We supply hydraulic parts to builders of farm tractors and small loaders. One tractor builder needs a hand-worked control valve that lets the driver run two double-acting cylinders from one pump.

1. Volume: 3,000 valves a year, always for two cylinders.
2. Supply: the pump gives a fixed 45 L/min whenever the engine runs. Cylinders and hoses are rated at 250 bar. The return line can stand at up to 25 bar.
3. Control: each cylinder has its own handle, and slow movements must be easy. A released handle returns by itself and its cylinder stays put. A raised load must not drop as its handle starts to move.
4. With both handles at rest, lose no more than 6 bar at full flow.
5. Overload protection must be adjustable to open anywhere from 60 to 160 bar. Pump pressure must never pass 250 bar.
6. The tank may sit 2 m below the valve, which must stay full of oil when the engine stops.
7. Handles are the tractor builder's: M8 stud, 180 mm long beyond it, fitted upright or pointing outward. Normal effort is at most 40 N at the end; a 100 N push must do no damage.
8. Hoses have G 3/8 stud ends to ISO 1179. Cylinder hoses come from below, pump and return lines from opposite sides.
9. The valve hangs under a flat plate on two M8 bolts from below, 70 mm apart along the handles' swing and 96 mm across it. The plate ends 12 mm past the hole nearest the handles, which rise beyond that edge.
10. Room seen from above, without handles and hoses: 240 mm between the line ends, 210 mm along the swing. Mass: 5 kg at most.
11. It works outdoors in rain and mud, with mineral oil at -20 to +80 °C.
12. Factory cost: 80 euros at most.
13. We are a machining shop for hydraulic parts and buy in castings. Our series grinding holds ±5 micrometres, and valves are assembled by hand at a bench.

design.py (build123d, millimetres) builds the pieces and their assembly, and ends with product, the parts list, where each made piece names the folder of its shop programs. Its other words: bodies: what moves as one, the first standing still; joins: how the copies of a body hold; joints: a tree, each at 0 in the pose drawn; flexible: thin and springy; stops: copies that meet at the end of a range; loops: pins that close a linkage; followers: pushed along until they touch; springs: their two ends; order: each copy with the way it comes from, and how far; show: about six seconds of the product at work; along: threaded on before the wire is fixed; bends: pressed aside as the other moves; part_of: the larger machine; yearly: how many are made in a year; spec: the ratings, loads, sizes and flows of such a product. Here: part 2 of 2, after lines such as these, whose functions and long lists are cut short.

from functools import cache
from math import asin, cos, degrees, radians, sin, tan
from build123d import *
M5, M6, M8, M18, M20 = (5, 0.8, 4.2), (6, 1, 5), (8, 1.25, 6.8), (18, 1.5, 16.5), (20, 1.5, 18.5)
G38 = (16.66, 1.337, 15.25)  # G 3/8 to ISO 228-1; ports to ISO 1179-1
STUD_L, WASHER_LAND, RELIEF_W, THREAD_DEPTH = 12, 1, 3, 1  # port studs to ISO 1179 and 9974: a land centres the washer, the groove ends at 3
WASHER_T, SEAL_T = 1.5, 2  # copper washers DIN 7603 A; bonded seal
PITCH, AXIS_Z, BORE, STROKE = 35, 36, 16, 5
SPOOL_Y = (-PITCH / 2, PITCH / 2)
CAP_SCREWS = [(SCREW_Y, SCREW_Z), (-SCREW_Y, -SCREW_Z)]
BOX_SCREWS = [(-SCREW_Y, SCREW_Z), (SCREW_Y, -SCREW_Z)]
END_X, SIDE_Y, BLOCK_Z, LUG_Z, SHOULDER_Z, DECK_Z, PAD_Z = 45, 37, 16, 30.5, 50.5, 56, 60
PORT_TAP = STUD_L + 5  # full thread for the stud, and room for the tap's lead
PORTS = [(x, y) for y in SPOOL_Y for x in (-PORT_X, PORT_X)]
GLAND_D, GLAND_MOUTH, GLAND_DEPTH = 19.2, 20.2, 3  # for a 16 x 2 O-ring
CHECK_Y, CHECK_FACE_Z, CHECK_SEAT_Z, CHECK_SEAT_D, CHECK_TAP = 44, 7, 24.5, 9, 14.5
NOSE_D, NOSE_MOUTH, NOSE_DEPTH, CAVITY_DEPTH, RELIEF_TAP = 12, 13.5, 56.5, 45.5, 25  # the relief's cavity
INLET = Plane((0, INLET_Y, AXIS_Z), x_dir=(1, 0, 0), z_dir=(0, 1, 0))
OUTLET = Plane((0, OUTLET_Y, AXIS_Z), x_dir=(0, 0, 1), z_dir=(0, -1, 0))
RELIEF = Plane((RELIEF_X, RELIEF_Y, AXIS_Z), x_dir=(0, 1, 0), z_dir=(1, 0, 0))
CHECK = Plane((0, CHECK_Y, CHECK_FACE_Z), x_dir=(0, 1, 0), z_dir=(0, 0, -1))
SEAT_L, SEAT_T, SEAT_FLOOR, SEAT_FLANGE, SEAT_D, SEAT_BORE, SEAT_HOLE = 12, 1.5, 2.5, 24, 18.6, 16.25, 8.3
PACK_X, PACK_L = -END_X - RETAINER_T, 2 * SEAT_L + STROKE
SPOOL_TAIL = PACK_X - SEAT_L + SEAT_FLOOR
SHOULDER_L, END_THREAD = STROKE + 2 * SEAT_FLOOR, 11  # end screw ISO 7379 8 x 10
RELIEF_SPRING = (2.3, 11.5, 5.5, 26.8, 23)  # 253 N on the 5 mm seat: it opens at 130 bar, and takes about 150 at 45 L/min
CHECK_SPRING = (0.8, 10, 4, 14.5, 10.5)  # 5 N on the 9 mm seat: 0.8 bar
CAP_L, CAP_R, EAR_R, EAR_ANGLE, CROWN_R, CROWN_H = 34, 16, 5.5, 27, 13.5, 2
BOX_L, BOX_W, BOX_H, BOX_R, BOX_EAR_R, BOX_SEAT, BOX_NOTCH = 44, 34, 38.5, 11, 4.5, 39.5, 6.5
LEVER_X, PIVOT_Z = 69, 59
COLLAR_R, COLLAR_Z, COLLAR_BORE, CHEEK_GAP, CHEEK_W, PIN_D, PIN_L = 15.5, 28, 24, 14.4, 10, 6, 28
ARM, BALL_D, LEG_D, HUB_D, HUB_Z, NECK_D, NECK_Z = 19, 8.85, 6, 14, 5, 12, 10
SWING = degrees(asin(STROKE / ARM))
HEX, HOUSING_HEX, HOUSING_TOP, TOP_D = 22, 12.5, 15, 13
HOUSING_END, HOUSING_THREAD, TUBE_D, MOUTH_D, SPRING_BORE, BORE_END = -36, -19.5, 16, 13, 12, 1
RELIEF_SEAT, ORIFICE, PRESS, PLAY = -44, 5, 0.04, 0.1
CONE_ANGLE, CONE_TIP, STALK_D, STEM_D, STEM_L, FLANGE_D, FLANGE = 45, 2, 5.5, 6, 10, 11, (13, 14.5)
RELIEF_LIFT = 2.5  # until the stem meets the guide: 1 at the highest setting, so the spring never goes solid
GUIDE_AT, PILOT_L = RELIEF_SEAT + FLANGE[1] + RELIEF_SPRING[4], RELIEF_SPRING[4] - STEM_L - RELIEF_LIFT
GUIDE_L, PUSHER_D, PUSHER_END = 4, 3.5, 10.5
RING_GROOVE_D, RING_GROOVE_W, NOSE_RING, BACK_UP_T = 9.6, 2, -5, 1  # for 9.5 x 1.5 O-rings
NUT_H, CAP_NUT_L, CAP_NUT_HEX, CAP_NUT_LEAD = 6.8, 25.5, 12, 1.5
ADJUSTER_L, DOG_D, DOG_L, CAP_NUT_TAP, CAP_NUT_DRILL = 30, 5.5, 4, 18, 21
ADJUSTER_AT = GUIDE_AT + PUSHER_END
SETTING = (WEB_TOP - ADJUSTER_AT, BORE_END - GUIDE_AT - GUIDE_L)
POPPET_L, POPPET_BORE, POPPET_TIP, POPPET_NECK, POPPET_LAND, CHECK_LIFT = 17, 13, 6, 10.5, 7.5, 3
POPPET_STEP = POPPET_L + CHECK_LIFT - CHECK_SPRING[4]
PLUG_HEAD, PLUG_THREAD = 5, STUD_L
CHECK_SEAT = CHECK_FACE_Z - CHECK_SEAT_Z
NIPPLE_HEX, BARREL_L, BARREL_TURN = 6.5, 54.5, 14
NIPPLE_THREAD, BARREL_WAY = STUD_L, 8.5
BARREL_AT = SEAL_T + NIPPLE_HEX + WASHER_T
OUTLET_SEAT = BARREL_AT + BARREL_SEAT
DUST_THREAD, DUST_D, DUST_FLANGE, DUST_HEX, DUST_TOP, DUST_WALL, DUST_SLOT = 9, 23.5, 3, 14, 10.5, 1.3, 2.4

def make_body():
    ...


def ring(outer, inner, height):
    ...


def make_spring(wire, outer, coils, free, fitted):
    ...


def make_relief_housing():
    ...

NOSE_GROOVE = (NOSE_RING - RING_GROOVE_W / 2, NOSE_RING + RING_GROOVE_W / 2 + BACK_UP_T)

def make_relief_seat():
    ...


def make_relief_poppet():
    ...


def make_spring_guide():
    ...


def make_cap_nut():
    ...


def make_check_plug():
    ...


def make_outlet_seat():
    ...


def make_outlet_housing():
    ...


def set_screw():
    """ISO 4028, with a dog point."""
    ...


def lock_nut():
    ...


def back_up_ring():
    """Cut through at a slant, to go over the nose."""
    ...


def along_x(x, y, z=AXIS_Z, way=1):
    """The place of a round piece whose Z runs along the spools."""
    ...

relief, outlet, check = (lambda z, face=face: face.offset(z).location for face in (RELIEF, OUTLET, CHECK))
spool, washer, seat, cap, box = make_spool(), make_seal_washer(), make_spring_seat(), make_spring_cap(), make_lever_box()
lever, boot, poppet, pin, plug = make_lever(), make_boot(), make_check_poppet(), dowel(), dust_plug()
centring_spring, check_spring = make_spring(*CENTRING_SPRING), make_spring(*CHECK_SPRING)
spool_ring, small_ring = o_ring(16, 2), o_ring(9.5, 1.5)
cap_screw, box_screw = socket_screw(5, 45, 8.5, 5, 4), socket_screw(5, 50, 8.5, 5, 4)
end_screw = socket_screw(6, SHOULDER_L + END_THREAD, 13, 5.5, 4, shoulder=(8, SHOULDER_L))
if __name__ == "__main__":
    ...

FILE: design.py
    assembly = Compound(children=[
        Location() * make_body(),  # Body-1
        *[Pos(0, y, AXIS_Z) * spool for y in SPOOL_Y],  # Spool
        *[along_x(side * (END_X - GLAND_DEPTH / 2), y) * spool_ring for side in (-1, 1) for y in SPOOL_Y],  # Spool O-ring
        *[along_x(side * END_X, y, way=side) * washer for side in (-1, 1) for y in SPOOL_Y],  # Seal washer
        *[along_x(x, y, way=way) * seat for x, way in ((PACK_X, -1), (PACK_X - PACK_L, 1)) for y in SPOOL_Y],  # Spring seat
        *[along_x(PACK_X - SEAT_T, y, way=-1) * centring_spring for y in SPOOL_Y],  # Centring spring
        *[along_x(SPOOL_TAIL - SHOULDER_L, y, way=-1) * end_screw for y in SPOOL_Y],  # End screw
        *[Pos(-END_X, y, AXIS_Z) * cap for y in SPOOL_Y],  # Spring cap
        *[along_x(-END_X - CAP_L, y + a, AXIS_Z + b, -1) * cap_screw for y in SPOOL_Y for a, b in CAP_SCREWS],  # Cap screw
        *[Pos(END_X, y, AXIS_Z) * box for y in SPOOL_Y],  # Lever box
        *[along_x(END_X + BOX_SEAT, y + a, AXIS_Z + b) * box_screw for y in SPOOL_Y for a, b in BOX_SCREWS],  # Box screw
        *[Pos(LEVER_X, y, PIVOT_Z) * lever for y in SPOOL_Y],  # Lever
        *[Location((LEVER_X, y + PIN_L / 2, PIVOT_Z), (90, 0, 0)) * pin for y in SPOOL_Y],  # Pivot pin
        *[Pos(LEVER_X, y, AXIS_Z) * boot for y in SPOOL_Y],  # Boot
        relief(0) * make_relief_housing(),  # Relief housing-1
        relief(RELIEF_SEAT) * make_relief_seat(),  # Relief seat-1
        relief(RELIEF_SEAT) * make_relief_poppet(),  # Relief poppet-1
        relief(RELIEF_SEAT + FLANGE[1]) * make_spring(*RELIEF_SPRING),  # Relief spring-1
        relief(GUIDE_AT) * make_spring_guide(),  # Spring guide-1
        *[relief(z) * small_ring for z in (RELIEF_SEAT + NOSE_RING, GUIDE_AT + GUIDE_L / 2)],  # Relief O-ring
        relief(RELIEF_SEAT + NOSE_GROOVE[1] - BACK_UP_T) * back_up_ring(),  # Back-up ring-1
        relief(ADJUSTER_AT + ADJUSTER_L) * set_screw(),  # Adjusting screw-1
        relief(HOUSING_TOP) * lock_nut(),  # Lock nut-1
        relief(HOUSING_TOP + NUT_H) * make_cap_nut(),  # Cap nut-1
        relief(0) * ring(22, 18.2, WASHER_T),  # Copper washer-1
        check(0) * ring(24, 20.2, WASHER_T),  # Plug washer-1
        check(WASHER_T) * make_check_plug(),  # Check plug-1
        *[place * poppet for place in (check(CHECK_SEAT), outlet(OUTLET_SEAT))],  # Check poppet
        *[place * check_spring for place in (check(CHECK_SEAT + POPPET_STEP), outlet(OUTLET_SEAT + POPPET_STEP))],  # Check spring
        outlet(0) * ring(23.8, 17.3, SEAL_T),  # Bonded seal-1
        outlet(SEAL_T) * make_outlet_seat(),  # Outlet seat-1
        outlet(BARREL_AT - WASHER_T) * ring(23, 17.2, WASHER_T),  # Outlet washer-1
        outlet(BARREL_AT) * Rot(0, 0, -BARREL_TURN) * make_outlet_housing(),  # Outlet housing-1
        *[place * plug for place in (INLET.location * Rot(0, 0, 90), outlet(BARREL_AT + BARREL_L) * Rot(0, 0, -BARREL_TURN))],  # Dust plug
    ])


def thread(size, start, end, male=False, on=Plane.XY):
    return {"male": male, "d": size[0], "pitch": size[1], "from": list(on.offset(start).origin), "to": list(on.offset(end).origin)}


def made(folder, material, finish, *threads):
    return {"folder": folder, "material": material, "finish": finish, **({"threads": list(threads)} if threads else {})}


def slide(name, at, axis, travel, **more):
    return {"name": name, "type": "slide", "on": "frame", "moves": name, "at": list(at), "axis": list(axis), "range": travel, **more}


def screw(name, on, face, size, turns, **more):
    return {"name": name, "type": "screw", "on": on, "moves": name, "at": list(face.origin), "axis": list(face.z_dir), "pitch": size[1],
            "range": [360 * turn for turn in turns], **more}


def put(copies, way, travel):
    return {"put": copies.split(", "), "from": list(way), "travel": travel}


BLACK, FREE_CUTTING, CASE_STEEL = "black paint", "free-cutting steel 11SMnPb30", "case-hardening steel 16MnCr5"
X, Y, Z, BACK, NEAR, BELOW = (1, 0, 0), (0, 1, 0), (0, 0, 1), (-1, 0, 0), (0, -1, 0), (0, 0, -1)
SPOOLS = list(enumerate(SPOOL_Y, 1))
# Valves that the oil lifts: joint, face, seat, lift, poppet, spring, where the spring starts, its length, seat piece, stop piece
POPPETS = [("load check", CHECK, CHECK_SEAT, CHECK_LIFT, "Check poppet-1", "Check spring-1", POPPET_STEP, CHECK_SPRING[4], "Body-1", "Check plug-1"),
           ("outlet valve", OUTLET, OUTLET_SEAT, CHECK_LIFT, "Check poppet-2", "Check spring-2", POPPET_STEP, CHECK_SPRING[4], "Outlet seat-1", "Outlet housing-1"),
           ("relief", RELIEF, RELIEF_SEAT, RELIEF_LIFT, "Relief poppet-1", "Relief spring-1", FLANGE[1], RELIEF_SPRING[4], "Relief seat-1", "Spring guide-1")]
DUST_PLUGS = [("inlet plug", INLET), ("outlet plug", OUTLET.offset(BARREL_AT + BARREL_L))]
PUMP, TANK_LINE = (list(face.offset(-DUST_THREAD - 2).origin) for _, face in DUST_PLUGS)
CAP_OFF, NUT_LOOSE, NUT_OFF, ADJUSTER_OUT, PLUG_OUT = 12, 2, 18, 32, 8  # turns
FLOWING = {"load check": CHECK_LIFT, "outlet valve": CHECK_LIFT}
SHIFTED = {**FLOWING, "lever 1": SWING}

product = {
    "name": "Two-spool hydraulic control valve",
    "yearly": 3000,
    "part_of": "farm tractor",
    "pieces": {
        "Body": made("body", "ductile iron", BLACK, thread(G38, 0, -PORT_TAP, on=OUTLET), thread(M18, 0, -RELIEF_TAP, on=RELIEF), thread(M20, 0, -CHECK_TAP, on=CHECK)),
        "Spool": made("spool", CASE_STEEL, "nickel"),
        "Seal washer": made("seal_washer", "steel DC01", "steel"),
        "Spring seat": made("spring_seat", FREE_CUTTING, "steel"),
        "Centring spring": made("centring_spring", "spring steel", "steel"),
        "Spring cap": made("spring_cap", "aluminium A380", BLACK),
        "Lever box": made("lever_box", "aluminium A380", BLACK),
        "Lever": made("lever", "alloy steel 42CrMo4", "zinc steel"),
        "Boot": made("boot", "rubber NBR", "black rubber"),
        "Relief housing": made("relief_housing", FREE_CUTTING, BLACK, thread(M18, WASHER_T - RELIEF_W, HOUSING_THREAD, male=True)),
        "Relief seat": made("relief_seat", "alloy steel 42CrMo4", "steel"),
        "Relief poppet": made("relief_poppet", "bearing steel 100Cr6", "steel"),
        "Relief spring": made("relief_spring", "spring steel", "steel"),
        "Spring guide": made("spring_guide", FREE_CUTTING, "steel"),
        "Cap nut": made("cap_nut", FREE_CUTTING, BLACK, thread(M8, 0, CAP_NUT_TAP)),
        "Check plug": made("check_plug", FREE_CUTTING, BLACK, thread(M20, -RELIEF_W, -PLUG_THREAD, male=True)),
        "Check poppet": made("check_poppet", CASE_STEEL, "steel"),
        "Check spring": made("check_spring", "spring steel", "steel"),
        "Outlet seat": made("outlet_seat", FREE_CUTTING, BLACK, thread(G38, -RELIEF_W, -NIPPLE_THREAD, male=True),
                            thread(G38, NIPPLE_HEX + RELIEF_W, NIPPLE_HEX + NIPPLE_THREAD, male=True)),
        "Outlet housing": made("outlet_housing", FREE_CUTTING, BLACK, thread(G38, 0, PORT_TAP)),
        # Bought parts that show are sold bare, and get their black when the finished valve is touched up
        "Cap screw": {"bought": "ISO4762 M5x45", "finish": BLACK},
        "Box screw": {"bought": "ISO4762 M5x50", "finish": BLACK},
        "End screw": {"bought": "shoulder screw ISO 7379 8 x 10, M6, with locking patch", "material": "steel", "finish": "blackened steel",
                      "threads": [thread(M6, -SHOULDER_L, -SHOULDER_L - END_THREAD, male=True)]},
        "Pivot pin": {"bought": "hardened dowel pin ISO 8734 6 x 28", "material": "hardened steel", "finish": "steel"},
        "Adjusting screw": {"bought": "dog point set screw ISO 4028 M8 x 30", "material": "steel", "finish": "blackened steel",
                            "threads": [thread(M8, 0, DOG_L - ADJUSTER_L, male=True)]},
        "Lock nut": {"bought": "ISO4032 M8", "finish": BLACK},
        "Spool O-ring": {"bought": "ORING 16x2", "material": "rubber NBR"},
        "Relief O-ring": {"bought": "ORING 9.5x1.5", "material": "rubber NBR"},
        "Back-up ring": {"bought": "split back-up ring 9.6 x 12 x 1", "material": "PTFE", "finish": "white plastic", "flexible": True},
        "Copper washer": {"bought": "sealing washer DIN 7603 A 18 x 22 x 1.5", "material": "copper", "finish": BLACK},
        "Plug washer": {"bought": "sealing washer DIN 7603 A 20 x 24 x 1.5", "material": "copper", "finish": BLACK},
        "Outlet washer": {"bought": "sealing washer DIN 7603 A 17 x 23 x 1.5", "material": "copper", "finish": BLACK},
        "Bonded seal": {"bought": "bonded seal G 3/8, steel ring with NBR lip", "material": "steel", "finish": BLACK},
        "Dust plug": {"bought": "threaded port protection plug G 3/8", "material": "HDPE", "finish": BLACK, "threads": [thread(G38, 0, -DUST_THREAD, male=True)]},
    },

    "bodies": {
        "frame": ["Body-1"],
        **{f"lever {n}": [f"Lever-{n}"] for n, y in SPOOLS},
        **{f"spool {n}": [f"Spool-{n}", f"End screw-{n}"] for n, y in SPOOLS},
        **{f"inner seat {n}": [f"Spring seat-{n}"] for n, y in SPOOLS},
        **{f"outer seat {n}": [f"Spring seat-{n + 2}"] for n, y in SPOOLS},
        **{valve[0]: [valve[4]] for valve in POPPETS},
        "adjuster": ["Adjusting screw-1"], "lock nut": ["Lock nut-1"], "cap nut": ["Cap nut-1"], "spring guide": ["Spring guide-1", "Relief O-ring-2"],
        **{name: [f"Dust plug-{n}"] for n, (name, face) in enumerate(DUST_PLUGS, 1)},
    },
    "joins": [
        *[[f"Boot-{n}", f"Lever box-{n}", "snap"] for n, y in SPOOLS],  # its bead is stretched over the collar into the groove
        ["Relief seat-1", "Relief housing-1", "press"],
    ],
    "joints": [
        *[{"name": f"lever {n}", "type": "hinge", "on": "frame", "moves": f"lever {n}", "at": [LEVER_X, y, PIVOT_Z], "axis": Y, "range": [-SWING, SWING]} for n, y in SPOOLS],
        *[slide(f"spool {n}", (0, y, AXIS_Z), X, [-STROKE, STROKE]) for n, y in SPOOLS],
        *[slide(f"inner seat {n}", (PACK_X, y, AXIS_Z), X, [-STROKE, 0]) for n, y in SPOOLS],
        *[slide(f"outer seat {n}", (PACK_X - PACK_L, y, AXIS_Z), X, [0, STROKE]) for n, y in SPOOLS],
        *[slide(name, face.offset(at).origin, face.z_dir, [0, lift], holds_by="load") for name, face, at, lift, *rest in POPPETS],
        # With the adjuster taken right out, the guide stays in the housing and seals it
        screw("adjuster", "frame", RELIEF, M8, [SETTING[0] / M8[1], ADJUSTER_OUT], comes_out=True,
              after={"cap nut": CAP_OFF * 360, "lock nut": NUT_LOOSE * 360}, holds_by=["Lock nut-1", "Relief housing-1"]),
        screw("lock nut", "adjuster", RELIEF, M8, [0, NUT_OFF], comes_out=True, after={"cap nut": CAP_OFF * 360}),
        screw("cap nut", "adjuster", RELIEF, M8, [0, CAP_OFF], comes_out=True),
        slide("spring guide", RELIEF.offset(GUIDE_AT).origin, X, list(SETTING)),
        *[screw(name, "frame", face, G38, [0, PLUG_OUT], comes_out=True) for name, face in DUST_PLUGS],
    ],
    "loops": [
        *[{"type": "slot", "between": [f"spool {n}", f"lever {n}"], "at": [LEVER_X, y, PIVOT_Z - ARM], "axis": Y, "along": Z} for n, y in SPOOLS],
    ],
    "followers": [
        *[{"joint": f"inner seat {n}", "between": [f"Spring seat-{n}", f"Spool-{n}"], "toward": 1} for n, y in SPOOLS],
        *[{"joint": f"outer seat {n}", "between": [f"Spring seat-{n + 2}", f"End screw-{n}"], "toward": -1} for n, y in SPOOLS],
        {"joint": "spring guide", "between": ["Spring guide-1", "Adjusting screw-1"], "toward": 1},
    ],
    "stops": [
        # A lever stops when the two seats meet; it bears on them through the spool's tail or the end screw
        *[{"joint": f"lever {n}", "at": at, "between": pair} for n, y in SPOOLS
          for at, pair in ((SWING, [f"Spool-{n}", f"Spring seat-{n}"]), (-SWING, [f"End screw-{n}", f"Spring seat-{n + 2}"]))],
        *[{"joint": f"{seat} seat {n}", "at": at, "between": [f"Spring seat-{n}", f"Spring seat-{n + 2}"]}
          for n, y in SPOOLS for seat, at in (("inner", -STROKE), ("outer", STROKE))],
        *[{"joint": v[0], "at": at, "between": [v[4], other]} for v in POPPETS for at, other in ((0, v[8]), (v[3], v[9]))],
        {"joint": "adjuster", "at": 360 * SETTING[0] / M8[1], "between": ["Adjusting screw-1", "Relief housing-1"]},
        {"joint": "spring guide", "at": SETTING[1], "between": ["Spring guide-1", "Relief housing-1"]},
    ],
    "springs": [
        *[{"copy": f"Centring spring-{n}", "from": [f"inner seat {n}", [PACK_X - SEAT_T, y, AXIS_Z]],
           "to": [f"outer seat {n}", [PACK_X - PACK_L + SEAT_T, y, AXIS_Z]]} for n, y in SPOOLS],
        *[{"copy": spring, "from": [name, list(face.offset(at + start).origin)],
           "to": ["spring guide" if name == "relief" else "frame", list(face.offset(at + start + length).origin)]}
          for name, face, at, _, _, spring, start, length, _, _ in POPPETS],
    ],
    "bends": [[f"Boot-{n}", f"Lever-{n}"] for n, y in SPOOLS],  # a bellows: its neck grips the lever and goes with it, its folds give
    "order": [
        put("Body-1", Z, 0),
        put("Check poppet-1", BELOW, 30), put("Check spring-1", BELOW, 30), put("Plug washer-1", BELOW, 15), put("Check plug-1", BELOW, 25),
        put("Spool-1, Spool-2", BACK, 130),
        put("Spool O-ring-1, Spool O-ring-2", BACK, 20), put("Seal washer-1, Seal washer-2", BACK, 20),
        put("Spool O-ring-3, Spool O-ring-4", X, 40), put("Seal washer-3, Seal washer-4", X, 40),
        put("Spring seat-1, Spring seat-2", BACK, 20), put("Centring spring-1, Centring spring-2", BACK, 20),
        put("Spring seat-3, Spring seat-4", BACK, 20), put("End screw-1, End screw-2", BACK, 35),
        put("Spring cap-1, Spring cap-2", BACK, 40), put("Cap screw-1, Cap screw-2, Cap screw-3, Cap screw-4", BACK, 50),
        put("Lever box-1, Lever box-2", X, 50), put("Box screw-1, Box screw-2, Box screw-3, Box screw-4", X, 60),
        put("Lever-1, Lever-2", Z, 40), put("Pivot pin-1", NEAR, 35), put("Pivot pin-2", Y, 35), put("Boot-1, Boot-2", Z, 50),
        {"group": "guide", "steps": [put("Spring guide-1", X, 0), put("Relief O-ring-2", X, 15)]},
        {"group": "relief", "steps": [
            put("Relief housing-1", X, 0), put("@guide", BACK, 50), put("Relief spring-1", BACK, 45), put("Relief poppet-1", BACK, 30),
            put("Relief seat-1", BACK, 20), put("Back-up ring-1", BACK, 10), put("Relief O-ring-1", BACK, 10), put("Copper washer-1", BACK, 60),
            put("Adjusting screw-1", X, 20)]},
        put("@relief", X, 60), put("Lock nut-1", X, 25), put("Cap nut-1", X, 20),
        put("Bonded seal-1", NEAR, 10), put("Outlet seat-1", NEAR, 20), put("Outlet washer-1", NEAR, 15),
        {"group": "outlet", "steps": [put("Outlet housing-1", Y, 0), put("Check spring-2", Y, 35), put("Check poppet-2", Y, 35)]},
        put("@outlet", NEAR, 20), put("Dust plug-1", Y, 15), put("Dust plug-2", NEAR, 15),
    ],
    "show": [
        {"move": {"outlet valve": CHECK_LIFT}, "seconds": 0.4},
        {"move": {"lever 1": SWING, "load check": CHECK_LIFT}, "seconds": 0.9},
        {"move": {"lever 1": -SWING}, "seconds": 1.2},
        {"move": {"lever 1": 0, "lever 2": SWING}, "seconds": 0.9},
        {"move": {"lever 2": -SWING}, "seconds": 1.2},
        {"move": {"relief": RELIEF_LIFT, "load check": 0}, "seconds": 0.5},
        {"move": {"lever 2": 0, "relief": 0, "outlet valve": 0}, "seconds": 0.9},
    ],
    "spec": {
        "grams": 4100,
        "mates": [["Body-1", "G3/8"], ["Outlet housing-1", "G3/8"], ["Lever-1", "M8"], ["Lever-2", "M8"]],
        "loads": [{"in": "Body-1", "bar": 250}],
        "work": [{"drive": f"lever {n}", "by": "hand", "out": f"spool {n}", "travel": 2 * STROKE} for n, y in SPOOLS],
        "flows": [
            {"of": "oil", "bar": 25, "in": PUMP, "out": TANK_LINE, "open": FLOWING, "shut": SHIFTED, "bore": 4},
            {"of": "oil", "bar": 250, "in": PUMP, "out": [*PORTS[1], 3], "open": SHIFTED, "shut": FLOWING, "bore": 4},
            {"of": "oil", "bar": 25, "in": [*PORTS[0], 3], "out": TANK_LINE, "open": SHIFTED, "shut": FLOWING, "bore": 4},
            {"of": "oil", "bar": 150, "in": PUMP, "out": TANK_LINE, "open": {**SHIFTED, "relief": RELIEF_LIFT}, "shut": SHIFTED, "bore": 2},
        ],
    },
}
